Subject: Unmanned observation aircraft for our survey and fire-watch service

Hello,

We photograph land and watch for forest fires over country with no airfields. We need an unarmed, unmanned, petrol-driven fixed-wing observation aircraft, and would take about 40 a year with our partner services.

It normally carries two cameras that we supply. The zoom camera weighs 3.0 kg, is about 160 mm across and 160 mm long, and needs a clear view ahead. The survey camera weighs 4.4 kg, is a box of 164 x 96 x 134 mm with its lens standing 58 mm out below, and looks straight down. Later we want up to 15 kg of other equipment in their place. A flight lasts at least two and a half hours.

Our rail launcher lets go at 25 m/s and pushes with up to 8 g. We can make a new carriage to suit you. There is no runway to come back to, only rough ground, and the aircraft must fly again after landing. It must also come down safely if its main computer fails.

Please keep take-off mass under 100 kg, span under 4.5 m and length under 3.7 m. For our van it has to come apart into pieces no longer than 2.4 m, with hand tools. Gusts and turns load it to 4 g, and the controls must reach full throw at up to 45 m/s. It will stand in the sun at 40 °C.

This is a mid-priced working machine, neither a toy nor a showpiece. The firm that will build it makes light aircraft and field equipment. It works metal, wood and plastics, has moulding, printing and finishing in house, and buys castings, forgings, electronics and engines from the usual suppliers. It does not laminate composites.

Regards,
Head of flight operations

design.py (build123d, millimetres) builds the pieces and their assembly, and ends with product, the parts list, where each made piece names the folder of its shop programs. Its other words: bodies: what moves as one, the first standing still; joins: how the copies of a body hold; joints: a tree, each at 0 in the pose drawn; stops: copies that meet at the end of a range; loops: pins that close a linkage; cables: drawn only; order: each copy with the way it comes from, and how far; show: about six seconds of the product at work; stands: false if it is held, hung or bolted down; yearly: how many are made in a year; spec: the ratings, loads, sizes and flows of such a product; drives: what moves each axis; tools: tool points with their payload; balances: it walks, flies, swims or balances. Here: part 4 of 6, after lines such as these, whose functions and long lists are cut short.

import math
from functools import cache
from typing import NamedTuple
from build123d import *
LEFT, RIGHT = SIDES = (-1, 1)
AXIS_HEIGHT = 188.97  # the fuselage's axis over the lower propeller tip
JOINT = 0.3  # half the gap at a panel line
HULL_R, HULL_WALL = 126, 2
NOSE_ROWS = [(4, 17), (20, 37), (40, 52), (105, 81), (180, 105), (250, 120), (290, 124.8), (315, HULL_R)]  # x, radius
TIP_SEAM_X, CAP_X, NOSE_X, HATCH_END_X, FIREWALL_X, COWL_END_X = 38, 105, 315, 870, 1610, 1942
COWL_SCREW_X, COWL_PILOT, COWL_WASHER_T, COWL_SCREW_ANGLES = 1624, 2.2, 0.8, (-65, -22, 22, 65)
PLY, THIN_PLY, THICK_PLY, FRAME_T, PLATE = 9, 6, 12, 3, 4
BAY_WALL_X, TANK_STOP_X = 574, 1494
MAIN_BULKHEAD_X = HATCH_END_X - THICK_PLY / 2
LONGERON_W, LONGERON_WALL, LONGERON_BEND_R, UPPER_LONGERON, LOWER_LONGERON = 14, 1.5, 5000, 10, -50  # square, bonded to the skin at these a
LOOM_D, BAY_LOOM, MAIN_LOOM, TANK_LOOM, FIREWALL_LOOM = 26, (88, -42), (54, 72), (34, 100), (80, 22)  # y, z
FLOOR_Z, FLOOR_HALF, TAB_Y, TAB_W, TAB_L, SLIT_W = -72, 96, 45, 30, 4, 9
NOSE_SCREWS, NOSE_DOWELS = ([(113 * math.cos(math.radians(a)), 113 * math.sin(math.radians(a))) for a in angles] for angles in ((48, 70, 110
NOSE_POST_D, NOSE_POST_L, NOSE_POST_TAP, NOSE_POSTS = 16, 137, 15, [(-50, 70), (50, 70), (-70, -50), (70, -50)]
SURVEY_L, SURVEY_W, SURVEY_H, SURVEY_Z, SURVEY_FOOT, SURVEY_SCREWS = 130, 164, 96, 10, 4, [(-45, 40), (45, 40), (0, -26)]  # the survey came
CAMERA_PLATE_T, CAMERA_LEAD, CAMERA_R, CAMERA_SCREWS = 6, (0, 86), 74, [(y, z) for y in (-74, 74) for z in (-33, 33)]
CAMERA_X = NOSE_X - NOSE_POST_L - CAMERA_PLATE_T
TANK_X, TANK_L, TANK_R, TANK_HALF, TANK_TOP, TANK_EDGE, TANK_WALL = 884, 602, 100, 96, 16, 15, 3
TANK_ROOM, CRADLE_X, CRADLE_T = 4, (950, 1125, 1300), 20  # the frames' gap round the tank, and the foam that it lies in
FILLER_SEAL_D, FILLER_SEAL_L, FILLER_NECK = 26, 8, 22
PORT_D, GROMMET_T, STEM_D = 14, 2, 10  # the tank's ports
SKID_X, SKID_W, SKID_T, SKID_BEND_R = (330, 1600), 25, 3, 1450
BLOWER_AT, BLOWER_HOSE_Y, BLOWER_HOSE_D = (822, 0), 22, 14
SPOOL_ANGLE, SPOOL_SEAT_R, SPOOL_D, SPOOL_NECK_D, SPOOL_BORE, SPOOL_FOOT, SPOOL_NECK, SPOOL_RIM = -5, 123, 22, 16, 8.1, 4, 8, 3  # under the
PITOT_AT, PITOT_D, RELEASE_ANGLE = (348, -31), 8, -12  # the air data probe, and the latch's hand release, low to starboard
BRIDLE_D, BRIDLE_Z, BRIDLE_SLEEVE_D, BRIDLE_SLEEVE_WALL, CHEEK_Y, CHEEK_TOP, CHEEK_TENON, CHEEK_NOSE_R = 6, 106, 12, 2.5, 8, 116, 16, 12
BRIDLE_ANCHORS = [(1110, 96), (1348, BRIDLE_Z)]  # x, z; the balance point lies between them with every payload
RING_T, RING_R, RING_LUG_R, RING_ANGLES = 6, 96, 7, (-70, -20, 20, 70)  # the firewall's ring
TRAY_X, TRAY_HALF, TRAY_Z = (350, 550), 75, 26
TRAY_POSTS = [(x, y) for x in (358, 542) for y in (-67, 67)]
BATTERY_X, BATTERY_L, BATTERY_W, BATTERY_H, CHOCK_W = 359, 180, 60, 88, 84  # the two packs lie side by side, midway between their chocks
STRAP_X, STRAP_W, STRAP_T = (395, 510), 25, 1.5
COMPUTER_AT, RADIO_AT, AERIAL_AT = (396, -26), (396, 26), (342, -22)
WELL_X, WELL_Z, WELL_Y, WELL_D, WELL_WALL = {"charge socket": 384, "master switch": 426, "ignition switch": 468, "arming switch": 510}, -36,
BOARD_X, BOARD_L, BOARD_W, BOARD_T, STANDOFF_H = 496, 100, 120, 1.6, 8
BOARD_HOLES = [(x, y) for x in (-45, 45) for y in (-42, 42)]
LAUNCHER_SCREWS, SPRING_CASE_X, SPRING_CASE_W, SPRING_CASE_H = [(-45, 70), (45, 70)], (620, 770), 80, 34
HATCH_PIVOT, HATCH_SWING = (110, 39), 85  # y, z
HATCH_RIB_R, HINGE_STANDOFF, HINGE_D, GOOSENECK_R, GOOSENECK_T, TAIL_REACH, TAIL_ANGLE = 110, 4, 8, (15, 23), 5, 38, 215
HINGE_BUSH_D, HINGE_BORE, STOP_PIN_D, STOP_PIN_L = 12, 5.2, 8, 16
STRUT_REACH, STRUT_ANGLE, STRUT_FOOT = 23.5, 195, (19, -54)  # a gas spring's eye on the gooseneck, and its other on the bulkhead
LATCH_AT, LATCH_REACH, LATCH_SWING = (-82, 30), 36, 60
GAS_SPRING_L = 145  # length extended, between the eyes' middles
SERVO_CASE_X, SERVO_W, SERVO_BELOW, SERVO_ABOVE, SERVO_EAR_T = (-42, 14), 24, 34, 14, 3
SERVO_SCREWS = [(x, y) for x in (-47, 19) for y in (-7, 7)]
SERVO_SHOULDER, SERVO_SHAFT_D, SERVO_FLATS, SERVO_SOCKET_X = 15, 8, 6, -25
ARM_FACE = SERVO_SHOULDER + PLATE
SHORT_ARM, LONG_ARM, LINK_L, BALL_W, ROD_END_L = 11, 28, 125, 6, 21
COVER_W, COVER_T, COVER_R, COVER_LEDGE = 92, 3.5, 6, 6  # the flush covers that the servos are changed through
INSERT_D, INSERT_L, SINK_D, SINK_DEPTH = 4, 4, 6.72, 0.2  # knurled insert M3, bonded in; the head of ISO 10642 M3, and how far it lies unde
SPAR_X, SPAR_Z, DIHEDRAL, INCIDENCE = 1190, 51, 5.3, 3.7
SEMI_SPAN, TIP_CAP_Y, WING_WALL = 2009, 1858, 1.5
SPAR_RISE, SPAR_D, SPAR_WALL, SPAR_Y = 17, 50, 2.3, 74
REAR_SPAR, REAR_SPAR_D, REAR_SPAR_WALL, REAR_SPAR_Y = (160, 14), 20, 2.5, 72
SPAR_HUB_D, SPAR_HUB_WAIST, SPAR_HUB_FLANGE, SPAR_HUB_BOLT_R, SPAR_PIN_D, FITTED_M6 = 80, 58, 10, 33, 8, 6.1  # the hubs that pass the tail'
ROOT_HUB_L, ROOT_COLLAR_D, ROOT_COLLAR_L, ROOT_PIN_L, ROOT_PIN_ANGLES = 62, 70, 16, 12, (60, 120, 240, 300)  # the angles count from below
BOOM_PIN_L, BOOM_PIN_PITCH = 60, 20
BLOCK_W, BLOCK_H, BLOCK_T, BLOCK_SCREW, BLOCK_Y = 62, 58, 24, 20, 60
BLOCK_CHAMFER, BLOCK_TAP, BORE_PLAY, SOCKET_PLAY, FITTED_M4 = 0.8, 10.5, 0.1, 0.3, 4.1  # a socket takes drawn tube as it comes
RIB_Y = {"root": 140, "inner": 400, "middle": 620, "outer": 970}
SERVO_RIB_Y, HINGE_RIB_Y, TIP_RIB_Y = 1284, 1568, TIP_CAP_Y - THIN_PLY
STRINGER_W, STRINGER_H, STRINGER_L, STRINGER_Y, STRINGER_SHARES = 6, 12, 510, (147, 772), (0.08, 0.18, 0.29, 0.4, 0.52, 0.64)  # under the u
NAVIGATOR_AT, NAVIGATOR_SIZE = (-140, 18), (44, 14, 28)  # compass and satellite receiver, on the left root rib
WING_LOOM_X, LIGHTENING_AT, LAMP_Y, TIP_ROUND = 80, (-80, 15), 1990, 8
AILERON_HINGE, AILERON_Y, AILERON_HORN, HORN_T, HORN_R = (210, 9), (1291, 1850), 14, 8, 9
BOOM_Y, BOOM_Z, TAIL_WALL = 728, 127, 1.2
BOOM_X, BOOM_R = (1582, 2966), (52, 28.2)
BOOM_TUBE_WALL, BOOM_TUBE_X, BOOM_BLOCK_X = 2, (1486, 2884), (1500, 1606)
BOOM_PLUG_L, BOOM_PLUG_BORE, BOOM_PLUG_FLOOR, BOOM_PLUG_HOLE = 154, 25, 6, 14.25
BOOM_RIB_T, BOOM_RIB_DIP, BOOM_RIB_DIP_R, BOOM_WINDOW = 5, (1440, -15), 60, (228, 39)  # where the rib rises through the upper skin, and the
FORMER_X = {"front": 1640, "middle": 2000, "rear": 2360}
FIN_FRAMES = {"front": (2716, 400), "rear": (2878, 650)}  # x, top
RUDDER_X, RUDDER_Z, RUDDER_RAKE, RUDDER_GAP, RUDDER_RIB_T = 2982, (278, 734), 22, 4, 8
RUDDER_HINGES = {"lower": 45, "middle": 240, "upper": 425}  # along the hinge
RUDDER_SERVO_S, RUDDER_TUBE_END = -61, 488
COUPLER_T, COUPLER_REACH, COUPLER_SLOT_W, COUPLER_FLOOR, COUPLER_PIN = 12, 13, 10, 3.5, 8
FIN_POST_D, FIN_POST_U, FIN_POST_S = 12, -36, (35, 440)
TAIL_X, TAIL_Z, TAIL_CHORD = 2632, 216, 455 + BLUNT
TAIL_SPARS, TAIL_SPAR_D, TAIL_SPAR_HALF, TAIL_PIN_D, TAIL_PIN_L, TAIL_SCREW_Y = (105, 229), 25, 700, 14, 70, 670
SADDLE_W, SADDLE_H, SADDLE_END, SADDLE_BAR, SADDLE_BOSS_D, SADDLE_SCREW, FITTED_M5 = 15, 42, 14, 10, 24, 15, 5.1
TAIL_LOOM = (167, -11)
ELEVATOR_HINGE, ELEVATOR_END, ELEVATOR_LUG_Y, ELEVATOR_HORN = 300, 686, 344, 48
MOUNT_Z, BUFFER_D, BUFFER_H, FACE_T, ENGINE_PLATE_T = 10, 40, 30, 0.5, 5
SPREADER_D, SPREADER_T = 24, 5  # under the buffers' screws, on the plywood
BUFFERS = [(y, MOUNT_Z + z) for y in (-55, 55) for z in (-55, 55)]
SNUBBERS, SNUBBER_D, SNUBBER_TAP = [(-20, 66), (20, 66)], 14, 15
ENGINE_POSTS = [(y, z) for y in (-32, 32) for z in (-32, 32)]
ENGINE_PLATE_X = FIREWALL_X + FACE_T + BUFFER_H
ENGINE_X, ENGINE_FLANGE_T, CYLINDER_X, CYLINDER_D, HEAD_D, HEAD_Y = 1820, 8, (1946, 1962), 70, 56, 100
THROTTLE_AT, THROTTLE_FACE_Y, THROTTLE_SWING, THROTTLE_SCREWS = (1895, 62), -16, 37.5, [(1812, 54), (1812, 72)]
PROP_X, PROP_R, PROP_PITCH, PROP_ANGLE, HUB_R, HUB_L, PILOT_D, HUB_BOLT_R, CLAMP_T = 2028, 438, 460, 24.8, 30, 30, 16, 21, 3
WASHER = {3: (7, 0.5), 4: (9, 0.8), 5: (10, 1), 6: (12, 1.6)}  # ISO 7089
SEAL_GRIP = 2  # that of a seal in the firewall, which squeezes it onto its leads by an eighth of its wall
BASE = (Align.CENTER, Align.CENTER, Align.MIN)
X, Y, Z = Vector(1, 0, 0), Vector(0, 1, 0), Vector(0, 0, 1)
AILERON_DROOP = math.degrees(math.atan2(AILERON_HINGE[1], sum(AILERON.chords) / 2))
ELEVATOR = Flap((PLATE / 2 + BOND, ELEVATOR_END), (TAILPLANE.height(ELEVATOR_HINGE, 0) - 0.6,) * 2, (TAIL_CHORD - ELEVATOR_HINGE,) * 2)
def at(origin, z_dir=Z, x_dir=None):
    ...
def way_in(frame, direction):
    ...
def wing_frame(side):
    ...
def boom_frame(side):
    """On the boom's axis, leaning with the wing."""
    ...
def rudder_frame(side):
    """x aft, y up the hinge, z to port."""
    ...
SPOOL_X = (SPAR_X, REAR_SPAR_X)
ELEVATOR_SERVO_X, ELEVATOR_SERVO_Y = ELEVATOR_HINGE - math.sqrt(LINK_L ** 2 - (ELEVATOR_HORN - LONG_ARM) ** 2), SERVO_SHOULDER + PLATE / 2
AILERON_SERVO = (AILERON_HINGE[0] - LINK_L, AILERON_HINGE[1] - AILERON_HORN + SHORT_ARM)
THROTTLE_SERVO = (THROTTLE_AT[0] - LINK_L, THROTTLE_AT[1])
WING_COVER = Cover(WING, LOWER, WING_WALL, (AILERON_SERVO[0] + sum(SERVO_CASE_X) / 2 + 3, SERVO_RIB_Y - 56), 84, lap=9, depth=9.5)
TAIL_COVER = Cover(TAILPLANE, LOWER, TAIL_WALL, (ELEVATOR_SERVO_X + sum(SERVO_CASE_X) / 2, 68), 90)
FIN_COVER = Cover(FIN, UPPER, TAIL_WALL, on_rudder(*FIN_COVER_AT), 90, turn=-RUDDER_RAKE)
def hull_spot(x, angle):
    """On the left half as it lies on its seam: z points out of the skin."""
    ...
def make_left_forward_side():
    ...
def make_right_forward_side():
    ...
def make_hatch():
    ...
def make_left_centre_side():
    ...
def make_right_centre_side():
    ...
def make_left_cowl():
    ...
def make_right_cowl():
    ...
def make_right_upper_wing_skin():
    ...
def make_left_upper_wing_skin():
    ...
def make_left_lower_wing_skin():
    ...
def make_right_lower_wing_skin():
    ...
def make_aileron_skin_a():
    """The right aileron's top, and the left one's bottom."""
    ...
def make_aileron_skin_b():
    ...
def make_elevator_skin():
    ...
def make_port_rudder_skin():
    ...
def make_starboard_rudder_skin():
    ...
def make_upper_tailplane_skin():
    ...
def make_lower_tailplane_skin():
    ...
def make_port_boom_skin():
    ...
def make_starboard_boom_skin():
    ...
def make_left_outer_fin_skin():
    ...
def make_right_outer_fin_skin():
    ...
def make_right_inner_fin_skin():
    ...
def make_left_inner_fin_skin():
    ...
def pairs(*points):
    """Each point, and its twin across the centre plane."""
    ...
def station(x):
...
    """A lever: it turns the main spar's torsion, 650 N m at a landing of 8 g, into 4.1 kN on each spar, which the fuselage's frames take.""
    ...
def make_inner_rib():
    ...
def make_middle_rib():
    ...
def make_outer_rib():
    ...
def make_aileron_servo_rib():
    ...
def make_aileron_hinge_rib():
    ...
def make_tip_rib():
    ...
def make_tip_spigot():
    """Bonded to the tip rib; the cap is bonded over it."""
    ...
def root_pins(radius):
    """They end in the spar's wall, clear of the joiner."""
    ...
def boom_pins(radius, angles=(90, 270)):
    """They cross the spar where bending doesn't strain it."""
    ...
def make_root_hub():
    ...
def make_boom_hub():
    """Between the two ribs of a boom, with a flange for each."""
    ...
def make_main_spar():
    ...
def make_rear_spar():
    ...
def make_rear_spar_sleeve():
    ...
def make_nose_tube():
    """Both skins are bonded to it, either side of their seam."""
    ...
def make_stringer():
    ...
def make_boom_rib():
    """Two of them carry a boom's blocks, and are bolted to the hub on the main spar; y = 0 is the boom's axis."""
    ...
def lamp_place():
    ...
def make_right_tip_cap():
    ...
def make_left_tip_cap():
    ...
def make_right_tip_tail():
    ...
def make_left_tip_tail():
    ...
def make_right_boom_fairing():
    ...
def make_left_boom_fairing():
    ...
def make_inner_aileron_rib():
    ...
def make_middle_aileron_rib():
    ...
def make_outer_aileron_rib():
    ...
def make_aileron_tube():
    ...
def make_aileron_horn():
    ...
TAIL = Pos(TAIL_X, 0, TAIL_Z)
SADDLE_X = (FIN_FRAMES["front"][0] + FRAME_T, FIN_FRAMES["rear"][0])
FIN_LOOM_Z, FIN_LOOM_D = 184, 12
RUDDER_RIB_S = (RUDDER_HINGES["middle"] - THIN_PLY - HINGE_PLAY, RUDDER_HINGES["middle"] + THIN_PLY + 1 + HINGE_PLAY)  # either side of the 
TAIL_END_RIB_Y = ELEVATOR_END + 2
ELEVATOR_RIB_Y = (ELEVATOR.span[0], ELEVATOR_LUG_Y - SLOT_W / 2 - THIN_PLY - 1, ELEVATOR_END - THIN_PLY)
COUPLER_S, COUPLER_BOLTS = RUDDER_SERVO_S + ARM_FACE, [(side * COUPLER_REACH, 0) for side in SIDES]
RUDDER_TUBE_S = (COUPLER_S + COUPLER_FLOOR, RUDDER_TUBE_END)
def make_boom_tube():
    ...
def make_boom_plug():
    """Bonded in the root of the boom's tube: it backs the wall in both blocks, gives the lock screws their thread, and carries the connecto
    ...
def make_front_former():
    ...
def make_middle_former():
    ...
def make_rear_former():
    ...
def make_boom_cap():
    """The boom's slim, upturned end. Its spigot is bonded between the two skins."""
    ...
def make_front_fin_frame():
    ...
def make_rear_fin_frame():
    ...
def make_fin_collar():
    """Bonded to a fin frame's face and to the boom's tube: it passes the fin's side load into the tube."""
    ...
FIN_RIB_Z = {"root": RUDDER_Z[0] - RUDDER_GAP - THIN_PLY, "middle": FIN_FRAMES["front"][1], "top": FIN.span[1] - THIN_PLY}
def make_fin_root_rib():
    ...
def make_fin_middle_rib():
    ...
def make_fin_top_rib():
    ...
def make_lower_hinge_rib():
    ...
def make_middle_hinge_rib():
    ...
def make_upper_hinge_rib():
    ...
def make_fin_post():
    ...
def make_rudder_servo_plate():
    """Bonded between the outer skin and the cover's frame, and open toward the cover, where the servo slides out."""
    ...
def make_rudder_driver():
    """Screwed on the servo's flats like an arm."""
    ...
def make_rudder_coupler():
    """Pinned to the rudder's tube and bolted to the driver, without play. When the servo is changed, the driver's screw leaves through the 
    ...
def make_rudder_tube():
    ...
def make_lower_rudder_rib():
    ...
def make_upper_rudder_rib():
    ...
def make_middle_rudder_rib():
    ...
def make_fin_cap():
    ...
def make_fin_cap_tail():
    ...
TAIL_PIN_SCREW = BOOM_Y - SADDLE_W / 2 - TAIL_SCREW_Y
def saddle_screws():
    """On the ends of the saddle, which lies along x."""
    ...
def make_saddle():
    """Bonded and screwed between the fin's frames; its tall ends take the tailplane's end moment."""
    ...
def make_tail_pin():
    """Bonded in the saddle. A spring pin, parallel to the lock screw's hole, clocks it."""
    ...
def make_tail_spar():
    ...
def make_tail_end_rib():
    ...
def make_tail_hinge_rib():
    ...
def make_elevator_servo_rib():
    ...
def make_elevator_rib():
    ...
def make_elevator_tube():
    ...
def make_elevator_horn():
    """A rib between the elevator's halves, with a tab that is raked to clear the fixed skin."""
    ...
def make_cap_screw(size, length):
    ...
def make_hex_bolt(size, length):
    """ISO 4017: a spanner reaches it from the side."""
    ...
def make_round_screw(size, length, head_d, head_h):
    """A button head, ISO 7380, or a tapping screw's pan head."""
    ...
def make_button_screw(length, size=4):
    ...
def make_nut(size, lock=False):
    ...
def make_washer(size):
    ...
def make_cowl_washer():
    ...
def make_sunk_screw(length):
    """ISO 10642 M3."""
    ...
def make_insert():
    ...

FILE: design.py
@cache
def make_spring_pin(length, d=3):
    """ISO 8752, as fitted."""
    with BuildPart() as part:
        Cylinder(d / 2, length, align=BASE)
        Hole(0.3 * d)
        Box(0.12 * d, d, length, align=(Align.CENTER, Align.MAX, Align.MIN), mode=Mode.SUBTRACT)
    return part.part


# ---------------------------------------------------------------- Where the pieces sit. Of a pair, the left one comes first

AIR = Pos(0, 0, AXIS_HEIGHT)
FLIP = Rot(X=180)
WINGS, BOOMS, RUDDERS = ([frame(side) for side in SIDES] for frame in (wing_frame, boom_frame, rudder_frame))
AILERONS = [wing * Pos(AILERON_HINGE[0], 0, AILERON_HINGE[1]) * Rot(Y=AILERON_DROOP) for wing in WINGS]
FINS = [Pos(0, side * BOOM_Y, 0) for side in SIDES]
ELEVATOR_FRAME = TAIL * Pos(ELEVATOR_HINGE, 0, 0)
PORT, STARBOARD = Rot(X=90), Rot(X=-90)  # a half skin, stood up on its seam
BARREL = Pos((NOSE_X + HATCH_END_X) / 2, 0, 0)
CAMERA, NOSE_CONE = at((CAMERA_X, 0, 0), -X, -Y), at((NOSE_X, 0, 0), -X, Z)


def rib(frame, y, thickness, side=RIGHT):
    """A flat piece across the frame's y axis, from y outward."""
    return frame * Pos(0, side * (y + thickness / 2) + thickness / 2, 0) * Rot(X=90)


def ribs(frames, y, thickness=THIN_PLY):
    return [rib(frame, y, thickness, side) for frame, side in zip(frames, SIDES)]


def spanwise(frames, x, y, z, way=1, x_dir=X):
    """On both sides, with z outward, or inward if way is -1."""
    return [frame * at((x, side * y, z), Y * side * way, x_dir) for frame, side in zip(frames, SIDES)]


def up_hinge(s, u=0):
    return [rudder * at((u, s, 0), Y, X) for rudder in RUDDERS]


def each(frames, places):
    return [frame * place for frame in frames for place in places]


def on_hinge_faces(point, out):
    return [at((x + way * out, *point), X * way) for x, way, _ in HINGE_FACES]


def behind_hinge_faces(point):
    return [at((x - way * thickness, *point), X * -way) for x, way, thickness in HINGE_FACES]


def moved(places, z):
    return each(places, [Pos(0, 0, z)])


STRUT_PLANE, STRUT_TOP = STRUT_FOOT_STANDOFF + STRUT_JOURNAL / 2, STRUT_FOOT_STANDOFF + STRUT_JOURNAL
STRUT_WAY = (Vector(0, *STRUT_EYE) - Vector(0, *STRUT_FOOT)).normalized()
STRUT_FEET, STRUT_HEADS = ([at(place.position, X, -STRUT_WAY) for place in on_hinge_faces(end, STRUT_PLANE)] for end in (STRUT_FOOT, STRUT_EYE))
UPPER_LONGERONS, LOWER_LONGERONS = (each([station(NOSE_X)], longeron_places(angle)) for angle in (UPPER_LONGERON, LOWER_LONGERON))
LAUNCH_LUGS = [station(x) * place * turn for x in SPOOL_X for place, turn in zip(longeron_places(SPOOL_ANGLE, 0), (FLIP, Location()))]
SPOOLS = each(LAUNCH_LUGS, [at((SPOOL_SEAT_R, 0, 0), X)])

LUG_SCREW_PLACES = [place for x, way in zip(TANK_FRAME_X, 2 * SIDES) for place in on(station(x), LUG_SCREWS, FRAME_T * (way > 0), way)]
BATTERIES = [Pos(BATTERY_X + BATTERY_L / 2, side * BATTERY_W / 2, FLOOR_Z) for side in SIDES]
BLOWER = at((*BLOWER_AT, FLOOR_Z - THIN_PLY), -Z, Y)
PITOT = mirrored_place(PORT * hull_spot(*PITOT_AT)) * Pos(0, 0, JOINT)
WELL_CUPS = {name: WELL * Pos(x, 0, 0) for name, x in WELL_X.items()}
BRIDLE_BOLTS = [at((x, -CHEEK_Y - PLATE, z), -Y) for x, z in BRIDLE_ANCHORS]
BRIDLE_NUTS = [at((x, CHEEK_Y + PLATE, z), Y) for x, z in BRIDLE_ANCHORS]
MAIN_SPARS, REAR_SPARS = spanwise(WINGS, 0, SPAR_Y, SPAR_RISE, 1, -Z), spanwise(WINGS, REAR_SPAR[0], REAR_SPAR_Y, REAR_SPAR[1])
ROOT_HUBS, BOOM_HUBS = each(MAIN_SPARS, [ROOT_HUB]), each(MAIN_SPARS, [BOOM_HUB])
ROOT_PINS = each(ROOT_HUBS, root_pins(SPAR_D / 2 - SPAR_WALL + BORE_PLAY))
BOOM_TUBES = [boom * at((BOOM_TUBE_X[0], 0, 0), X, -Z) for boom in BOOMS]
NAVIGATOR = spanwise(WINGS, NAVIGATOR_AT[0], RIB_Y["root"], NAVIGATOR_AT[1], -1)[0]
NOSE_TUBE_ENDS = [Vector(nose_tube_at(y)) for y in (RIB_Y["root"], TIP_CAP_Y)]
NOSE_TUBE = WINGS[1] * at(NOSE_TUBE_ENDS[0], NOSE_TUBE_ENDS[1] - NOSE_TUBE_ENDS[0])
RIGHT_STRINGERS = [WINGS[1] * stringer_at(y, share) for share in STRINGER_SHARES for y in STRINGER_Y]
STRINGERS = [mirrored_place(place) for place in RIGHT_STRINGERS] + RIGHT_STRINGERS
BOOM_BLOCKS = each(BOOMS, [at((x, 0, 0), X, -Y) for x in BOOM_BLOCK_X])
SADDLES = [rib(fin * Pos(SADDLE_X[0], 0, TAIL_Z), -SADDLE_W / 2, SADDLE_W) for fin in FINS]
TAIL_PINS = [TAIL * at((x, side * (BOOM_Y - SADDLE_W / 2), 0), Y * -side, -Z) for side in SIDES for x in TAIL_SPARS]
BUFFER_FEET = on(station(FIREWALL_X + FACE_T), BUFFERS)
TANK_GROMMETS = each([station(TANK_X)], tank_ports())
TANK_FITTINGS = moved(TANK_GROMMETS, GROMMET_T)
SLEEVES = (spanwise(WINGS, SERVO_RIB_LOOM[0], SERVO_RIB_Y, SERVO_RIB_LOOM[1], -1) + on(station(CAMERA_X), [CAMERA_LEAD], 0, -1)
           + spanwise(WINGS, LIGHTENING_AT[0], RIB_Y["root"], LIGHTENING_AT[1], -1)[:1])
FIREWALL_SEALS = on(station(FIREWALL_FRONT_X), FIREWALL_WAYS, 0, -1)
SNUBBER_ENDS = on(station(FIREWALL_X + FACE_T), SNUBBERS, SNUBBER_L)
CONNECTORS = (spanwise(WINGS, WING_LOOM_X, RIB_Y["root"] + PLATE, SPAR_RISE, -1) + [boom * at((BOOM_TUBE_X[0] + BOOM_PLUG_FLOOR, 0, 0), -X) for boom in BOOMS]
              + [TAIL * at((TAIL_LOOM[0], TAIL_END_RIB_Y, TAIL_LOOM[1]), Y, X)])
PANEL_NUTS = [place * Pos(0, 0, panel) for place, panel in zip(CONNECTORS + [WELL_CUPS["charge socket"]], (PLATE, PLATE, BOOM_PLUG_FLOOR, BOOM_PLUG_FLOOR, THIN_PLY, WELL_FLOOR))]
SWITCH_PLACES = [place for name, place in WELL_CUPS.items() if "switch" in name]
FRAME_GUARDS = [place for x in TANK_FRAME_X for place in on(station(x), pairs(TANK_LOOM), 0, -1)]
BOOM_GUARDS = [boom * at((BOOM_RIB_LOOM[0], side * way * (BLOCK_W / 2 + BOOM_RIB_T), BOOM_RIB_LOOM[1]), Y * side * way) for boom, side in zip(BOOMS, SIDES) for way in (-1, 1)]
COVERS = {"Left wing": (WING_COVER, WINGS[0] * FLIP * WING_COVER.place, 1), "Right wing": (WING_COVER, WINGS[1] * FLIP * mirrored_place(WING_COVER.place), -1),
          "Left fin": (FIN_COVER, FINS[0] * STARBOARD * mirrored_place(FIN_COVER.place), -1), "Right fin": (FIN_COVER, FINS[1] * PORT * FIN_COVER.place, 1),
          "Tail": (TAIL_COVER, TAIL * FLIP * TAIL_COVER.place, 1)}  # its shape, its place, and -1 if it is mirrored
COVER_AT = {name: place for name, (_, place, _) in COVERS.items()}
COVER_SCREWS = [place * Pos(p.X, hand * p.Y, p.Z) for cover, place, hand in COVERS.values() for p in (screw.position for screw in cover.screws)]
COVER_INSERTS = [place * Pos(u, hand * v, -COVER_T) for cover, place, hand in COVERS.values() for u, v in cover.corners(COVER_LEDGE)]
LAMPS = [wing * at((lamp_place().position.X, side * LAMP_Y, 0), -X) for wing, side in zip(WINGS, SIDES)]
BUSHES = {"aileron": [place for pair in zip(*(spanwise(WINGS, AILERON_HINGE[0], y, AILERON_HINGE[1], -1) for y in (SERVO_RIB_Y, HINGE_RIB_Y, TIP_RIB_Y))) for place in pair],
          "elevator": [place for y in (ELEVATOR_LUG_Y - THIN_PLY / 2, TAIL_END_RIB_Y) for place in spanwise([ELEVATOR_FRAME] * 2, 0, y, 0, -1)],
          "rudder": [place for pair in zip(*(up_hinge(s + THIN_PLY) for s in RUDDER_HINGES.values())) for place in pair]}


class Servo(NamedTuple):
    """Its case's place, how far its output is turned, and for a linkage its arm's length and the place of the far ball's seat."""
    place: Location
    turn: float = 0
    arm: float = 0
    horn: Location = None

    @property
    def output(self):
        return self.place * Rot(Z=self.turn)

    @property
    def seats(self):
        return [self.output * Pos(self.arm, 0, ARM_FACE), self.horn]

    @property
    def balls(self):
        return [seat * Pos(0, 0, WASHER[3][1] + BALL_W / 2) for seat in self.seats]

    @property
    def rod_ends(self):
        a, b = (ball.position for ball in self.balls)
        return [at(near, near - far, way_in(self.place, Z).cross(near - far)) for near, far in ((a, b), (b, a))]


AILERON_SERVOS = spanwise(WINGS, AILERON_SERVO[0], SERVO_RIB_Y, AILERON_SERVO[1], -1)
AILERON_HORNS = spanwise(WINGS, AILERON_HINGE[0], AILERON_TUBE_Y[0] + HORN_T, AILERON_HINGE[1], -1, -Z)
SERVOS = {"left aileron": Servo(AILERON_SERVOS[0], 90, SHORT_ARM, AILERON_HORNS[0] * Pos(AILERON_HORN, 0, HORN_T)),
          "right aileron": Servo(AILERON_SERVOS[1], -90, SHORT_ARM, AILERON_HORNS[1] * Pos(AILERON_HORN, 0, HORN_T)),
          "elevator": Servo(TAIL * at((ELEVATOR_SERVO_X, ELEVATOR_SERVO_Y, 0), -Y, X), -90, LONG_ARM, ELEVATOR_FRAME * at((0, -PLATE / 2, -ELEVATOR_HORN), -Y)),
          "throttle": Servo(THROTTLE_PLATE * Pos(*THROTTLE_SERVO, PLATE), 90, LONG_ARM, THROTTLE_PLATE * Pos(THROTTLE_AT[0], THROTTLE_AT[1] + LONG_ARM, PLATE + ARM_FACE)),
          "left rudder": Servo(up_hinge(RUDDER_SERVO_S)[0]),
          "right rudder": Servo(up_hinge(RUDDER_SERVO_S)[1]),
          "latch": Servo(at((BAY_WALL_X, *LATCH_AT), -X, Z))}
LINKS = {name: servo for name, servo in SERVOS.items() if servo.arm}
LEVERED = list(SERVOS.values())
ROD_ENDS = [end for link in LINKS.values() for end in link.rod_ends]
BALL_SEATS = [seat for link in LINKS.values() for seat in link.seats]

if __name__ == "__main__":
    assembly = Compound(children=[
        AIR * at((TIP_SHOULDER_X, 0, 0), -X, Z) * make_nose_tip(),  # Nose tip-1
        AIR * at((NOSE_BAND_X[0], 0, 0), -X) * make_nose_band(),  # Nose band-1
        AIR * at((CAP_X + NOSE_LAP, 0, 0), -X) * make_nose_joiner(),  # Nose joiner-1
        AIR * NOSE_CONE * make_nose_cone(),  # Nose cone-1
        AIR * NOSE_CONE * window_seat() * make_window(),  # Window-1
        AIR * at((NOSE_ROWS[0][0], 0, 0), -X) * make_dome(),  # Dome-1
        AIR * station(NOSE_X - PLATE) * make_nose_ring(),  # Nose ring-1
        *[AIR * place * make_nose_dowel() for place in on(station(NOSE_X - PLATE), NOSE_DOWELS)],  # Nose dowel
        *[AIR * place * make_washer(4) for place in on(station(NOSE_X), NOSE_SCREWS, PLY)],  # Nose washer
        *[AIR * place * make_button_screw(16) for place in on(station(NOSE_X), NOSE_SCREWS, PLY + WASHER[4][1])],  # Nose screw
        AIR * CAMERA * make_camera(),  # Camera-1
        *[AIR * place * make_cap_screw(4, 8) for place in on(CAMERA, CAMERA_SCREWS, PLATE)],  # Camera screw
        AIR * station(CAMERA_X) * make_camera_plate(),  # Camera plate-1
        *[AIR * place * make_cap_screw(6, 16) for place in on(station(CAMERA_X), NOSE_POSTS, 0, -1)],  # Camera plate screw
        *[AIR * place * make_nose_post() for place in on(station(NOSE_X - NOSE_POST_L), NOSE_POSTS)],  # Nose post
        *[AIR * place * make_washer(6) for place in on(station(NOSE_X), NOSE_POSTS, PLY)],  # Nose post washer
        *[AIR * place * make_cap_screw(6, 20) for place in on(station(NOSE_X), NOSE_POSTS, PLY + WASHER[6][1])],  # Nose post screw
        AIR * station(NOSE_X) * make_survey_camera(),  # Survey camera-1
        *[AIR * place * make_washer(5) for place in on(station(NOSE_X), SURVEY_SCREWS, PLY)],  # Survey camera washer
        *[AIR * place * make_cap_screw(5, 16) for place in on(station(NOSE_X), SURVEY_SCREWS, PLY + WASHER[5][1])],  # Survey camera screw

        AIR * station(NOSE_X) * make_front_bulkhead(),  # Front bulkhead-1
        AIR * station(BAY_WALL_X) * make_bay_wall(),  # Bay wall-1
        AIR * station(MAIN_BULKHEAD_X) * make_main_bulkhead(),  # Main bulkhead-1
        *[AIR * station(x) * make_spar_frame() for x in SPAR_FRAME_X],  # Spar frame
        AIR * station(REAR_SPAR_FRAME_X) * make_rear_spar_frame(),  # Rear spar frame-1
        AIR * station(REAR_FRAME_X) * make_rear_frame(),  # Rear frame-1
        AIR * station(TANK_STOP_X) * make_tank_stop(),  # Tank stop-1
        AIR * station(FIREWALL_FRONT_X - RING_T) * make_firewall_ring(),  # Firewall ring-1
        AIR * station(FIREWALL_FRONT_X) * make_firewall(),  # Firewall-1
        AIR * station(FIREWALL_X) * make_firewall_face(),  # Firewall face-1
        *[AIR * place * make_washer(5) for place in on(station(FIREWALL_X), RING_SCREWS, FACE_T)],  # Ring washer
        *[AIR * place * make_cap_screw(5, 20) for place in on(station(FIREWALL_X), RING_SCREWS, FACE_T + WASHER[5][1])],  # Ring screw
        *[AIR * place * make_upper_longeron() for place in UPPER_LONGERONS],  # Upper longeron
        *[AIR * place * make_lower_longeron() for place in LOWER_LONGERONS],  # Lower longeron
        *[AIR * place * make_front_launch_lug() for place in LAUNCH_LUGS[:2]],  # Front launch lug
        *[AIR * place * make_rear_launch_lug() for place in LAUNCH_LUGS[2:]],  # Rear launch lug
        *[AIR * place * make_button_screw(12, 5) for place in LUG_SCREW_PLACES],  # Lug screw
        *[AIR * place * make_launch_spool() for place in SPOOLS],  # Launch spool
        *[AIR * place * make_button_screw(30, 8) for place in moved(SPOOLS, SPOOL_FOOT + SPOOL_NECK + SPOOL_RIM)],  # Spool screw
        AIR * Pos(0, 0, FLOOR_Z - THIN_PLY) * make_avionics_floor(),  # Avionics floor-1
        AIR * Pos(0, 0, FLOOR_Z - THIN_PLY) * make_parachute_floor(),  # Parachute floor-1
        AIR * BARREL * PORT * make_left_forward_side(),  # Left forward side-1
        AIR * BARREL * STARBOARD * make_right_forward_side(),  # Right forward side-1
        AIR * PORT * make_left_centre_side(),  # Left centre side-1
        AIR * STARBOARD * make_right_centre_side(),  # Right centre side-1
        AIR * Pos(HATCH_END_X + JOINT, 0, HULL_R - HULL_WALL) * make_tear_strip(),  # Tear strip-1
        AIR * Pos(REAR_FRAME_X + FRAME_T, 0, SEAM_STRIP_Z) * make_seam_strip(),  # Seam strip-1
        AIR * Pos(0, 0, -HULL_R - SKID_T - 0.1) * make_belly_strip(),  # Belly strip-1
        AIR * make_airbag(),  # Airbag-1
        AIR * make_bag_tape(),  # Bag tape-1
        AIR * BLOWER * make_blower(),  # Blower-1
        *[AIR * Pos(x, y, FLOOR_Z - SINK_DEPTH) * make_sunk_screw(16) for x, y in BLOWER_SCREWS],  # Blower screw
        *[AIR * place * make_nut(3, lock=True) for place in on(BLOWER, UNIT_EARS, UNIT_EAR_T)],  # Blower nut
        AIR * PITOT * make_pitot_probe(),  # Pitot probe-1
        AIR * Pos(SPAR_X, 0, SPAR_Z) * make_joiner(),  # Joiner-1
        *[AIR * place * make_bridle_cheek() for place in ribs([Location()] * 2, CHEEK_Y, PLATE)],  # Bridle cheek
        *[AIR * at((x, -CHEEK_Y, z), Y) * make_bridle_sleeve() for x, z in BRIDLE_ANCHORS],  # Bridle sleeve
        *[AIR * place * make_cap_screw(6, 35) for place in BRIDLE_BOLTS],  # Bridle bolt
        *[AIR * place * make_nut(6, lock=True) for place in BRIDLE_NUTS],  # Bridle nut
        *[AIR * place * make_tube_block() for place in JOINER_BLOCKS + BOOM_BLOCKS],  # Tube block
        *[AIR * place * make_rear_spar_block() for place in REAR_BLOCKS],  # Rear spar block
        *[AIR * place * make_button_screw(12) for place in each(JOINER_BLOCKS, block_screws(FRAME_T)) + each(BOOM_BLOCKS, block_screws(BOOM_RIB_T))],  # Block screw
        *[AIR * place * make_button_screw(12) for place in each(REAR_BLOCKS, rear_block_screws(FRAME_T))],  # Rear block screw
        *[AIR * block * at(Y * BLOCK_H / 2, Y) * make_cap_screw(6, 16) for block in JOINER_BLOCKS + BOOM_BLOCKS],  # Lock screw

        AIR * station(TANK_X) * make_tank(),  # Tank-1
        *[AIR * station(x) * make_tank_pad() for x in (MAIN_BULKHEAD_X + THICK_PLY, TANK_X + TANK_L)],  # Tank pad
        *[AIR * station(x) * make_tank_cradle() for x in CRADLE_X],  # Tank cradle
        *[AIR * place * make_tank_grommet() for place in TANK_GROMMETS],  # Tank grommet
        AIR * TANK_FITTINGS[0] * make_filler_valve(),  # Filler valve-1
        AIR * TANK_FITTINGS[0] * Pos(0, 0, 5 + FILLER_NECK - FILLER_SEAL_L) * make_filler_seal(),  # Filler seal-1
        AIR * TANK_FITTINGS[1] * make_hose_barb(),  # Hose barb-1
        AIR * TANK_FITTINGS[2] * make_vent_valve(),  # Vent valve-1
        AIR * PUMP * make_unit(),  # Fuel pump-1
        *[AIR * place * make_round_screw(3.5, 13, 6.6, 2.9) for place in on(PUMP, UNIT_EARS, UNIT_EAR_T)],  # Wall screw

        AIR * BATTERIES[0] * make_battery(),  # Main battery-1
        AIR * BATTERIES[1] * make_battery(),  # Backup battery-1
        *[AIR * station(x) * Pos(0, FLOOR_Z + (BATTERY_H - THIN_PLY) / 2) * make_battery_strap() for x in STRAP_X],  # Battery strap
        *[AIR * Pos(sum(span) / 2, 0, FLOOR_Z) * make_battery_chock() for span in zip(FLOOR_X["avionics"], (BATTERY_X, BATTERY_X + BATTERY_L))],  # Battery chock
        *[AIR * Pos(x, y, FLOOR_Z) * make_tray_post() for x, y in TRAY_POSTS],  # Tray post
        *[AIR * place * make_button_screw(16) for place in on(Location(), TRAY_POSTS, FLOOR_Z - THIN_PLY, -1)],  # Floor screw
        AIR * Pos(0, 0, TRAY_Z) * make_tray(),  # Tray-1
        *[AIR * place * make_button_screw(12) for place in on(TRAY, TRAY_POSTS)],  # Tray screw
        AIR * TRAY_UNITS["Flight computer"] * make_unit(),  # Flight computer-1
        AIR * TRAY_UNITS["Radio"] * make_unit(),  # Radio-1
        AIR * Pos(*AERIAL_AT, FLOOR_Z - THIN_PLY) * make_radio_aerial(),  # Radio aerial-1
        *[AIR * place * make_cap_screw(3, 6) for unit in (TRAY_UNITS | PLATE_UNITS).values() for place in on(unit, UNIT_EARS, UNIT_EAR_T)],  # Unit screw
        AIR * TRIGGER * make_trigger_unit(),  # Trigger unit-1
        *[AIR * place * make_cap_screw(3, 6) for place in on(TRIGGER, TRIGGER_EARS, UNIT_EAR_T)],  # Trigger screw
        AIR * WELL * make_switch_well(),  # Switch well-1
        AIR * WELL_CUPS["charge socket"] * make_connector(),  # Charge socket-1
        AIR * SWITCH_PLACES[0] * make_toggle_switch(2),  # Master switch-1
        AIR * SWITCH_PLACES[1] * make_toggle_switch(1),  # Ignition switch-1
        AIR * SWITCH_PLACES[2] * make_toggle_switch(1),  # Arming switch-1
        *[AIR * place * make_nut(SWITCH_D) for place in moved(SWITCH_PLACES, WELL_FLOOR)],  # Switch nut
        AIR * BOARD * make_power_board(),  # Power board-1
        *[AIR * place * make_board_spacer() for place in on(BOARD, BOARD_HOLES, -STANDOFF_H)],  # Board spacer
        *[AIR * place * make_cap_screw(3, 14) for place in on(BOARD, BOARD_HOLES, BOARD_T)],  # Board screw
        AIR * Pos(0, 0, FLOOR_Z) * make_launcher(),  # Launcher-1
        AIR * Pos(0, 0, FLOOR_Z) * make_parachute(),  # Parachute-1
        *[AIR * place * make_washer(5) for place in on(station(BAY_WALL_X), LAUNCHER_SCREWS, 0, -1)],  # Launcher washer
        *[AIR * place * make_cap_screw(5, 16) for place in on(station(BAY_WALL_X), LAUNCHER_SCREWS, -WASHER[5][1], -1)],  # Launcher screw

        AIR * BARREL * make_hatch(),  # Hatch-1
        *[AIR * station(x + way * (GOOSENECK_OUT + GOOSENECK_T / 2) - GOOSENECK_T / 2) * make_gooseneck() for x, way, _ in HINGE_FACES],  # Gooseneck
        AIR * station(LATCH_RIB_X) * make_latch_rib(),  # Latch rib-1

        AIR * at((LATCH_RIB_X, *LATCH_PIN), -X) * make_cap_screw(4, 12),  # Latch pin-1
        AIR * SERVOS["latch"].output * Pos(0, 0, SERVO_SHOULDER) * make_latch_hook(),  # Latch hook-1
        *[AIR * place * make_hinge_bush() for place in on_hinge_faces(HATCH_PIVOT, 0)],  # Hinge bush
        *[AIR * place * make_washer(5) for place in on_hinge_faces(HATCH_PIVOT, HINGE_BUSH_L) + behind_hinge_faces(HATCH_PIVOT)],  # Hinge washer
        *[AIR * place * make_cap_screw(5, 30) for place in on_hinge_faces(HATCH_PIVOT, HINGE_BUSH_L + WASHER[5][1])],  # Hinge bolt
        *[AIR * place * make_nut(5, lock=True) for place in moved(behind_hinge_faces(HATCH_PIVOT), WASHER[5][1])],  # Hinge nut
        *[AIR * place * make_stop_pin() for place in on_hinge_faces(STOP_AT, GOOSENECK_OUT + GOOSENECK_T - STOP_PIN_L)],  # Stop pin
        *[AIR * place * Pos(-GAS_SPRING_L, 0, 0) * make_gas_spring_rod() for place in STRUT_FEET],  # Gas spring rod
        *[AIR * place * make_gas_spring_tube() for place in STRUT_HEADS],  # Gas spring tube
        *[AIR * place * make_eye_bush() for place in on_hinge_faces(STRUT_EYE, GOOSENECK_OUT + GOOSENECK_T)],  # Eye bush
        *[AIR * place * make_washer(4) for place in on_hinge_faces(STRUT_EYE, STRUT_TOP)],  # Eye washer
        *[AIR * place * make_cap_screw(4, 16) for place in on_hinge_faces(STRUT_EYE, STRUT_TOP + WASHER[4][1])],  # Eye screw
        *[AIR * place * make_foot_bush() for place in on_hinge_faces(STRUT_FOOT, 0)],  # Foot bush
        *[AIR * place * make_washer(4) for place in on_hinge_faces(STRUT_FOOT, STRUT_TOP) + behind_hinge_faces(STRUT_FOOT)],  # Foot washer
        *[AIR * place * make_button_screw(40) for place in moved(behind_hinge_faces(STRUT_FOOT), WASHER[4][1])],  # Foot bolt
        *[AIR * place * make_nut(4, lock=True) for place in on_hinge_faces(STRUT_FOOT, STRUT_TOP + WASHER[4][1])],  # Foot nut

        *[AIR * place * make_buffer_plate() for place in BUFFER_FEET + each(BUFFER_FEET, [Pos(0, 0, BUFFER_H) * FLIP])],  # Buffer plate
        *[AIR * place * make_buffer_rubber() for place in BUFFER_FEET],  # Buffer rubber
        *[AIR * place * make_spreader() for place in on(station(FIREWALL_FRONT_X), BUFFERS + SNUBBERS, 0, -1)],  # Spreader
        *[AIR * place * make_cap_screw(8, 25) for place in on(station(FIREWALL_FRONT_X), BUFFERS, -SPREADER_T, -1)],  # Firewall screw
        *[AIR * place * make_snubber() for place in on(station(FIREWALL_X + FACE_T), SNUBBERS)],  # Snubber
        *[AIR * place * make_cap_screw(8, 30) for place in on(station(FIREWALL_FRONT_X), SNUBBERS, -SPREADER_T, -1)],  # Snubber screw
        *[AIR * place * make_snubber_bush() for place in SNUBBER_ENDS],  # Snubber bush
        *[AIR * place * make_snubber_cap() for place in SNUBBER_ENDS],  # Snubber cap
        *[AIR * place * make_hex_bolt(8, 16) for place in moved(SNUBBER_ENDS, SPREADER_T)],  # Snubber bolt
        AIR * station(ENGINE_PLATE_X) * make_engine_plate(),  # Engine plate-1
        AIR * PLATE_UNITS["Regulator"] * make_unit(3),  # Regulator-1
        AIR * PLATE_UNITS["Ignition unit"] * make_unit(3),  # Ignition unit-1
        *[AIR * place * make_cap_screw(8, 12) for place in on(station(ENGINE_PLATE_X), BUFFERS, ENGINE_PLATE_T)],  # Buffer screw
        *[AIR * place * make_engine_post() for place in on(station(ENGINE_PLATE_X), ENGINE_POSTS, ENGINE_PLATE_T)],  # Engine post
        *[AIR * place * make_cap_screw(6, 20) for place in on(station(ENGINE_PLATE_X), ENGINE_POSTS, 0, -1)],  # Post screw
        *[AIR * place * make_hex_bolt(6, 20) for place in on(station(ENGINE_X), ENGINE_POSTS, ENGINE_FLANGE_T)],  # Flange bolt
        AIR * ENGINE * make_engine(),  # Engine-1
        AIR * PROP * make_crankshaft(),  # Crankshaft-1
        AIR * THROTTLE_PLATE * Pos(THROTTLE_AT) * Rot(Z=90) * make_throttle_lever(),  # Throttle lever-1
        AIR * THROTTLE_PLATE * make_throttle_plate(),  # Throttle plate-1
        *[AIR * place * make_button_screw(12) for place in on(THROTTLE_PLATE, THROTTLE_SCREWS, PLATE)],  # Throttle plate screw
        AIR * make_cowl_ring(),  # Cowl ring-1
        AIR * PORT * make_left_cowl(),  # Left cowl-1
        AIR * STARBOARD * make_right_cowl(),  # Right cowl-1
        *[AIR * place * make_cowl_washer() for place in cowl_screw_places()],  # Cowl washer
        *[AIR * place * Pos(0, 0, COWL_WASHER_T) * make_round_screw(2.9, 9.5, 5.5, 2.4) for place in cowl_screw_places()],  # Cowl screw
        AIR * PROP * make_propeller(),  # Propeller-1
        AIR * PROP * Pos(0, 0, HUB_L) * make_clamp_plate(),  # Clamp plate-1
        *[AIR * place * make_cap_screw(6, 45) for place in on(PROP, HUB_BOLTS, HUB_L + CLAMP_T)],  # Propeller bolt
        AIR * PROP * Pos(0, 0, HUB_L + CLAMP_T) * make_hub_cap(),  # Hub cap-1
        AIR * PROP * Pos(0, 0, HUB_L + CLAMP_T + HUB_CAP_SEAT) * make_cap_screw(5, 35),  # Hub screw-1

        *[AIR * servo.place * make_servo_case() for servo in SERVOS.values()],  # Servo case
        *[AIR * servo.output * make_servo_output() for servo in SERVOS.values()],  # Servo output
        *[AIR * place * make_cap_screw(3, 8) for servo in list(SERVOS.values())[:-1] for place in on(servo.place, SERVO_SCREWS, SERVO_EAR_T)],  # Servo screw
        *[AIR * place * make_cap_screw(3, 16) for place in on(SERVOS["latch"].place, SERVO_SCREWS, SERVO_EAR_T)],  # Latch servo screw
        *[AIR * place * make_nut(3, lock=True) for place in on(SERVOS["latch"].place, SERVO_SCREWS, -PLY, -1)],  # Latch servo nut
        *[AIR * link.output * Pos(0, 0, SERVO_SHOULDER) * make_short_arm() for link in LINKS.values() if link.arm == SHORT_ARM],  # Short arm
        *[AIR * link.output * Pos(0, 0, SERVO_SHOULDER) * make_long_arm() for link in LINKS.values() if link.arm == LONG_ARM],  # Long arm
        *[AIR * servo.output * Pos(0, 0, ARM_FACE) * make_washer(4) for servo in LEVERED],  # Arm washer
        *[AIR * servo.output * Pos(0, 0, ARM_FACE + WASHER[4][1]) * make_button_screw(10) for servo in LEVERED],  # Arm screw
        *[AIR * seat * make_washer(3) for seat in BALL_SEATS],  # Ball washer
        *[AIR * ball * Rot(X=90) * make_rod_end_ball() for link in LINKS.values() for ball in link.balls],  # Rod end ball
        *[AIR * seat * Pos(0, 0, WASHER[3][1] + BALL_W) * make_cap_screw(3, 10) for seat in BALL_SEATS],  # Ball screw
        *[AIR * end * make_rod_end() for end in ROD_ENDS],  # Rod end
        *[AIR * end * Pos(0, 0, -ROD_END_L) * FLIP * make_nut(3) for end in ROD_ENDS],  # Jam nut
        *[AIR * end * Pos(0, 0, -LINK_L / 2) * make_pushrod() for end in ROD_ENDS[::2]],  # Pushrod
        *[AIR * place * make_bush() for place in BUSHES["aileron"]],  # Aileron bush
        *[AIR * place * make_bush() for place in BUSHES["elevator"]],  # Elevator bush
        *[AIR * place * make_bush() for place in BUSHES["rudder"]],  # Rudder bush
        *[AIR * place * make_connector() for place in CONNECTORS],  # Connector
        *[AIR * place * make_panel_nut() for place in PANEL_NUTS],  # Panel nut
        *[AIR * place * make_cable_sleeve() for place in SLEEVES],  # Cable sleeve
        AIR * FIREWALL_SEALS[0] * make_cable_sleeve(FIREWALL_BORES[0], SEAL_GRIP),  # Port lead seal-1
        AIR * FIREWALL_SEALS[1] * make_cable_sleeve(FIREWALL_BORES[1], SEAL_GRIP),  # Starboard lead seal-1
        AIR * FIREWALL_SEALS[2] * make_cable_sleeve(FIREWALL_BORES[2], SEAL_GRIP),  # Hose seal-1
        *[AIR * place * make_edge_guard(LOOM_D, FRAME_T) for place in FRAME_GUARDS],  # Frame grommet
        *[AIR * place * make_edge_guard(LOOM_D, BOOM_RIB_T) for place in BOOM_GUARDS],  # Rib grommet
        AIR * FINS[1] * at((FIN_FRAMES["rear"][0], 0, FIN_LOOM_Z), -X) * make_edge_guard(FIN_LOOM_D, FRAME_T),  # Fin grommet-1
        AIR * COVER_AT["Left wing"] * make_left_wing_cover_frame(),  # Left wing cover frame-1
        AIR * COVER_AT["Left wing"] * make_left_wing_cover(),  # Left wing cover-1
        AIR * COVER_AT["Right wing"] * make_right_wing_cover_frame(),  # Right wing cover frame-1
        AIR * COVER_AT["Right wing"] * make_right_wing_cover(),  # Right wing cover-1
        AIR * COVER_AT["Left fin"] * make_left_fin_cover_frame(),  # Left fin cover frame-1
        AIR * COVER_AT["Left fin"] * make_left_fin_cover(),  # Left fin cover-1
        AIR * COVER_AT["Right fin"] * make_right_fin_cover_frame(),  # Right fin cover frame-1
        AIR * COVER_AT["Right fin"] * make_right_fin_cover(),  # Right fin cover-1
        AIR * COVER_AT["Tail"] * make_tail_cover_frame(),  # Tail cover frame-1
        AIR * COVER_AT["Tail"] * make_tail_cover(),  # Tail cover-1
        *[AIR * place * make_insert() for place in COVER_INSERTS],  # Cover insert
        *[AIR * place * make_sunk_screw(8) for place in COVER_SCREWS],  # Cover screw

        *[AIR * place * make_main_spar() for place in MAIN_SPARS],  # Main spar
        *[AIR * place * make_rear_spar() for place in REAR_SPARS],  # Rear spar
        *[AIR * place * make_rear_spar_sleeve() for place in REAR_SPARS],  # Rear spar sleeve
        *[AIR * place * make_root_hub() for place in ROOT_HUBS],  # Root hub
        *[AIR * place * make_cap_screw(6, 12) for hub in ROOT_HUBS for place in on(hub, SPAR_HUB_BOLTS, -PLATE, -1)],  # Root hub screw
        *[AIR * place * make_spring_pin(ROOT_PIN_L, SPAR_PIN_D) for place in ROOT_PINS],  # Root hub pin
        *[AIR * place * make_boom_hub() for place in BOOM_HUBS],  # Boom hub
        *[AIR * place * make_cap_screw(6, 12) for hub in BOOM_HUBS for place in on(hub, SPAR_HUB_BOLTS, -BOOM_RIB_T, -1) + on(hub, SPAR_HUB_BOLTS, BLOCK_W + BOOM_RIB_T)],  # Boom hub screw
        *[AIR * place * make_spring_pin(BOOM_PIN_L, SPAR_PIN_D) for place in each(BOOM_HUBS, boom_pins(-BOOM_PIN_L / 2, [90]))],  # Boom hub pin
        *[AIR * place * make_washer(6) for place in wing_bolts(SPAR_HUB_WAIST / 2)],  # Wing washer
        *[AIR * place * make_cap_screw(6, 16) for place in wing_bolts(SPAR_HUB_WAIST / 2 + WASHER[6][1])],  # Wing bolt
        *[AIR * place * make_root_rib() for place in ribs(WINGS, RIB_Y["root"], PLATE)],  # Root rib
        AIR * NAVIGATOR * make_navigator(),  # Navigator-1
        *[AIR * place * make_inner_rib() for place in ribs(WINGS, RIB_Y["inner"])],  # Inner rib
        *[AIR * place * make_middle_rib() for place in ribs(WINGS, RIB_Y["middle"])],  # Middle rib
        *[AIR * rib(boom, BLOCK_W / 2, BOOM_RIB_T, side * way) * make_boom_rib() for boom, side in zip(BOOMS, SIDES) for way in (-1, 1)],  # Boom rib
        *[AIR * place * make_outer_rib() for place in ribs(WINGS, RIB_Y["outer"])],  # Outer rib
        *[AIR * place * make_aileron_servo_rib() for place in ribs(WINGS, SERVO_RIB_Y, PLATE)],  # Aileron servo rib
        *[AIR * place * make_aileron_hinge_rib() for place in ribs(WINGS, HINGE_RIB_Y)],  # Aileron hinge rib
        *[AIR * place * make_tip_rib() for place in ribs(WINGS, TIP_RIB_Y)],  # Tip rib
        *[AIR * place * make_tip_spigot() for place in ribs(WINGS, TIP_CAP_Y)],  # Tip spigot
        *[AIR * place * make_nose_tube() for place in (mirrored_place(NOSE_TUBE), NOSE_TUBE)],  # Nose tube
        *[AIR * place * make_stringer() for place in STRINGERS],  # Stringer
        AIR * WINGS[0] * make_left_upper_wing_skin(),  # Left upper wing skin-1
        AIR * WINGS[0] * FLIP * make_left_lower_wing_skin(),  # Left lower wing skin-1
        AIR * WINGS[1] * make_right_upper_wing_skin(),  # Right upper wing skin-1
        AIR * WINGS[1] * FLIP * make_right_lower_wing_skin(),  # Right lower wing skin-1
        AIR * WINGS[0] * make_left_tip_cap(),  # Left tip cap-1
        AIR * WINGS[0] * make_left_tip_tail(),  # Left tip tail-1
        AIR * WINGS[1] * make_right_tip_cap(),  # Right tip cap-1
        AIR * WINGS[1] * make_right_tip_tail(),  # Right tip tail-1
        AIR * LAMPS[0] * make_lamp(),  # Red lamp-1
        AIR * LAMPS[1] * make_lamp(),  # Green lamp-1
        AIR * BOOMS[0] * FAIRING_ON_BED.inverse() * make_left_boom_fairing(),  # Left boom fairing-1
        AIR * BOOMS[1] * FAIRING_ON_BED.inverse() * make_right_boom_fairing(),  # Right boom fairing-1
        *[AIR * place * make_aileron_tube() for place in spanwise(WINGS, AILERON_HINGE[0], AILERON_TUBE_Y[0], AILERON_HINGE[1])],  # Aileron tube
        *[AIR * place * make_aileron_horn() for place in AILERON_HORNS],  # Aileron horn
        *[AIR * place * at((0, -8, HORN_T / 2), Y) * make_spring_pin(16) for place in AILERON_HORNS],  # Horn pin
        *[AIR * place * make_inner_aileron_rib() for place in ribs(AILERONS, AILERON_RIB_Y["inner"])],  # Inner aileron rib
        *[AIR * place * make_middle_aileron_rib() for place in ribs(AILERONS, AILERON_RIB_Y["middle"])],  # Middle aileron rib
        *[AIR * place * make_outer_aileron_rib() for place in ribs(AILERONS, AILERON_RIB_Y["outer"])],  # Outer aileron rib
        *[AIR * place * make_aileron_skin_a() for place in (AILERONS[0] * FLIP, AILERONS[1])],  # Aileron skin A
        *[AIR * place * make_aileron_skin_b() for place in (AILERONS[0], AILERONS[1] * FLIP)],  # Aileron skin B

        *[AIR * place * make_boom_tube() for place in BOOM_TUBES],  # Boom tube
        *[AIR * place * make_boom_plug() for place in BOOM_TUBES],  # Boom plug
        *[AIR * boom * station(FORMER_X["front"]) * make_front_former() for boom in BOOMS],  # Front former
        *[AIR * boom * station(FORMER_X["middle"]) * make_middle_former() for boom in BOOMS],  # Middle former
        *[AIR * boom * station(FORMER_X["rear"]) * make_rear_former() for boom in BOOMS],  # Rear former
        *[AIR * fin * Pos(0, 0, BOOM_Z) * PORT * make_port_boom_skin() for fin in FINS],  # Port boom skin
        *[AIR * fin * Pos(0, 0, BOOM_Z) * STARBOARD * make_starboard_boom_skin() for fin in FINS],  # Starboard boom skin
        *[AIR * fin * station(BOOM_X[1] + JOINT) * Pos(0, BOOM_Z) * make_boom_cap() for fin in FINS],  # Boom cap
        *[AIR * fin * station(FIN_FRAMES["front"][0]) * make_front_fin_frame() for fin in FINS],  # Front fin frame
        *[AIR * fin * station(FIN_FRAMES["rear"][0]) * make_rear_fin_frame() for fin in FINS],  # Rear fin frame
        *[AIR * fin * at((x, 0, BOOM_Z), X * way) * make_fin_collar() for fin in FINS for x, way in zip(SADDLE_X, (1, -1))],  # Fin collar
        *[AIR * place * make_saddle() for place in SADDLES],  # Saddle
        *[AIR * place * make_button_screw(12, 5) for place in moved(each(SADDLES, saddle_screws()), FRAME_T)],  # Saddle screw
        *[AIR * place * make_tail_pin() for place in TAIL_PINS],  # Tail pin
        *[AIR * place * at((-SADDLE_BOSS_D / 2, 0, -SADDLE_W / 2), X) * make_spring_pin(SADDLE_BOSS_D) for place in TAIL_PINS],  # Saddle pin
        *[AIR * fin * Pos(0, 0, FIN_RIB_Z["root"]) * make_fin_root_rib() for fin in FINS],  # Fin root rib
        *[AIR * fin * Pos(0, 0, FIN_RIB_Z["middle"]) * make_fin_middle_rib() for fin in FINS],  # Fin middle rib
        *[AIR * fin * Pos(0, 0, FIN_RIB_Z["top"]) * make_fin_top_rib() for fin in FINS],  # Fin top rib
        *[AIR * rib(rudder, RUDDER_HINGES["lower"], THIN_PLY) * make_lower_hinge_rib() for rudder in RUDDERS],  # Lower hinge rib
        *[AIR * rib(rudder, RUDDER_HINGES["middle"], THIN_PLY) * make_middle_hinge_rib() for rudder in RUDDERS],  # Middle hinge rib
        *[AIR * rib(rudder, RUDDER_HINGES["upper"], THIN_PLY) * make_upper_hinge_rib() for rudder in RUDDERS],  # Upper hinge rib
        *[AIR * place * make_fin_post() for place in up_hinge(FIN_POST_S[0], FIN_POST_U)],  # Fin post
        *[AIR * place * make_rudder_servo_plate() for place in (up_hinge(RUDDER_SERVO_S - PLATE)[0], up_hinge(RUDDER_SERVO_S)[1] * FLIP)],  # Rudder servo plate
        AIR * FINS[0] * PORT * make_left_outer_fin_skin(),  # Left outer fin skin-1
        AIR * FINS[0] * STARBOARD * make_left_inner_fin_skin(),  # Left inner fin skin-1
        AIR * FINS[1] * PORT * make_right_inner_fin_skin(),  # Right inner fin skin-1
        AIR * FINS[1] * STARBOARD * make_right_outer_fin_skin(),  # Right outer fin skin-1
        *[AIR * fin * make_fin_cap() for fin in FINS],  # Fin cap
        *[AIR * fin * make_fin_cap_tail() for fin in FINS],  # Fin cap tail
        *[AIR * place * make_rudder_driver() for place in up_hinge(COUPLER_S - PLATE)],  # Rudder driver
        *[AIR * place * make_rudder_coupler() for place in up_hinge(COUPLER_S)],  # Rudder coupler
        *[AIR * place * make_hex_bolt(3, 16) for coupler in up_hinge(COUPLER_S) for place in on(coupler, COUPLER_BOLTS, COUPLER_T)],  # Coupler bolt
        *[AIR * place * at((0, -8, COUPLER_PIN), Y) * make_spring_pin(16) for place in up_hinge(COUPLER_S)],  # Coupler pin
        *[AIR * place * Rot(Z=90) * make_rudder_tube() for place in up_hinge(RUDDER_TUBE_S[0])],  # Rudder tube
        *[AIR * fin * Pos(RUDDER_X, 0, RUDDER_Z[0]) * make_lower_rudder_rib() for fin in FINS],  # Lower rudder rib

        *[AIR * rib(rudder, s, THIN_PLY) * make_middle_rudder_rib() for s in RUDDER_RIB_S[::-1] for rudder in RUDDERS],  # Middle rudder rib
        *[AIR * fin * Pos(RUDDER_X, 0, RUDDER_Z[1] - RUDDER_RIB_T) * make_upper_rudder_rib() for fin in FINS],  # Upper rudder rib
        *[AIR * rudder * make_port_rudder_skin() for rudder in RUDDERS],  # Port rudder skin
        *[AIR * rudder * FLIP * make_starboard_rudder_skin() for rudder in RUDDERS],  # Starboard rudder skin

        *[AIR * TAIL * at((x, -TAIL_SPAR_HALF, 0), Y, -Z) * make_tail_spar() for x in TAIL_SPARS],  # Tail spar
        *[AIR * place * at((TAIL_SPAR_D / 2, 0, TAIL_PIN_SCREW), X) * make_cap_screw(5, 8) for place in TAIL_PINS],  # Tail screw
        AIR * rib(TAIL, ELEVATOR_SERVO_Y, PLATE) * make_elevator_servo_rib(),  # Elevator servo rib-1
        *[AIR * place * make_tail_hinge_rib() for place in ribs([TAIL] * 2, ELEVATOR_LUG_Y - THIN_PLY / 2)],  # Tail hinge rib
        *[AIR * place * make_tail_end_rib() for place in ribs([TAIL] * 2, TAIL_END_RIB_Y)],  # Tail end rib
        AIR * TAIL * make_upper_tailplane_skin(),  # Upper tailplane skin-1
        AIR * TAIL * FLIP * make_lower_tailplane_skin(),  # Lower tailplane skin-1
        AIR * ELEVATOR_FRAME * at((0, -TAIL_END_RIB_Y - THIN_PLY, 0), Y) * make_elevator_tube(),  # Elevator tube-1
        AIR * rib(ELEVATOR_FRAME, -PLATE / 2, PLATE) * make_elevator_horn(),  # Elevator horn-1
        *[AIR * rib(ELEVATOR_FRAME, y, THIN_PLY, side) * make_elevator_rib() for side in SIDES for y in ELEVATOR_RIB_Y],  # Elevator rib
        *[AIR * ELEVATOR_FRAME * Pos(0, side * sum(ELEVATOR.span) / 2, 0) * turn * make_elevator_skin() for side in SIDES for turn in (Rot(X=0), FLIP)],  # Elevator skin
    ])


# ---------------------------------------------------------------- The product

WHITE, BARE, WOOD, STEEL = "white paint", "aluminium", "beech", "zinc steel"
ALUMINIUM, HARD_ALUMINIUM = "aluminium 6061-T6", "aluminium 7075-T6"
MADE = [
    ("aluminium 5052-H32", WHITE, ["Nose cone"]),
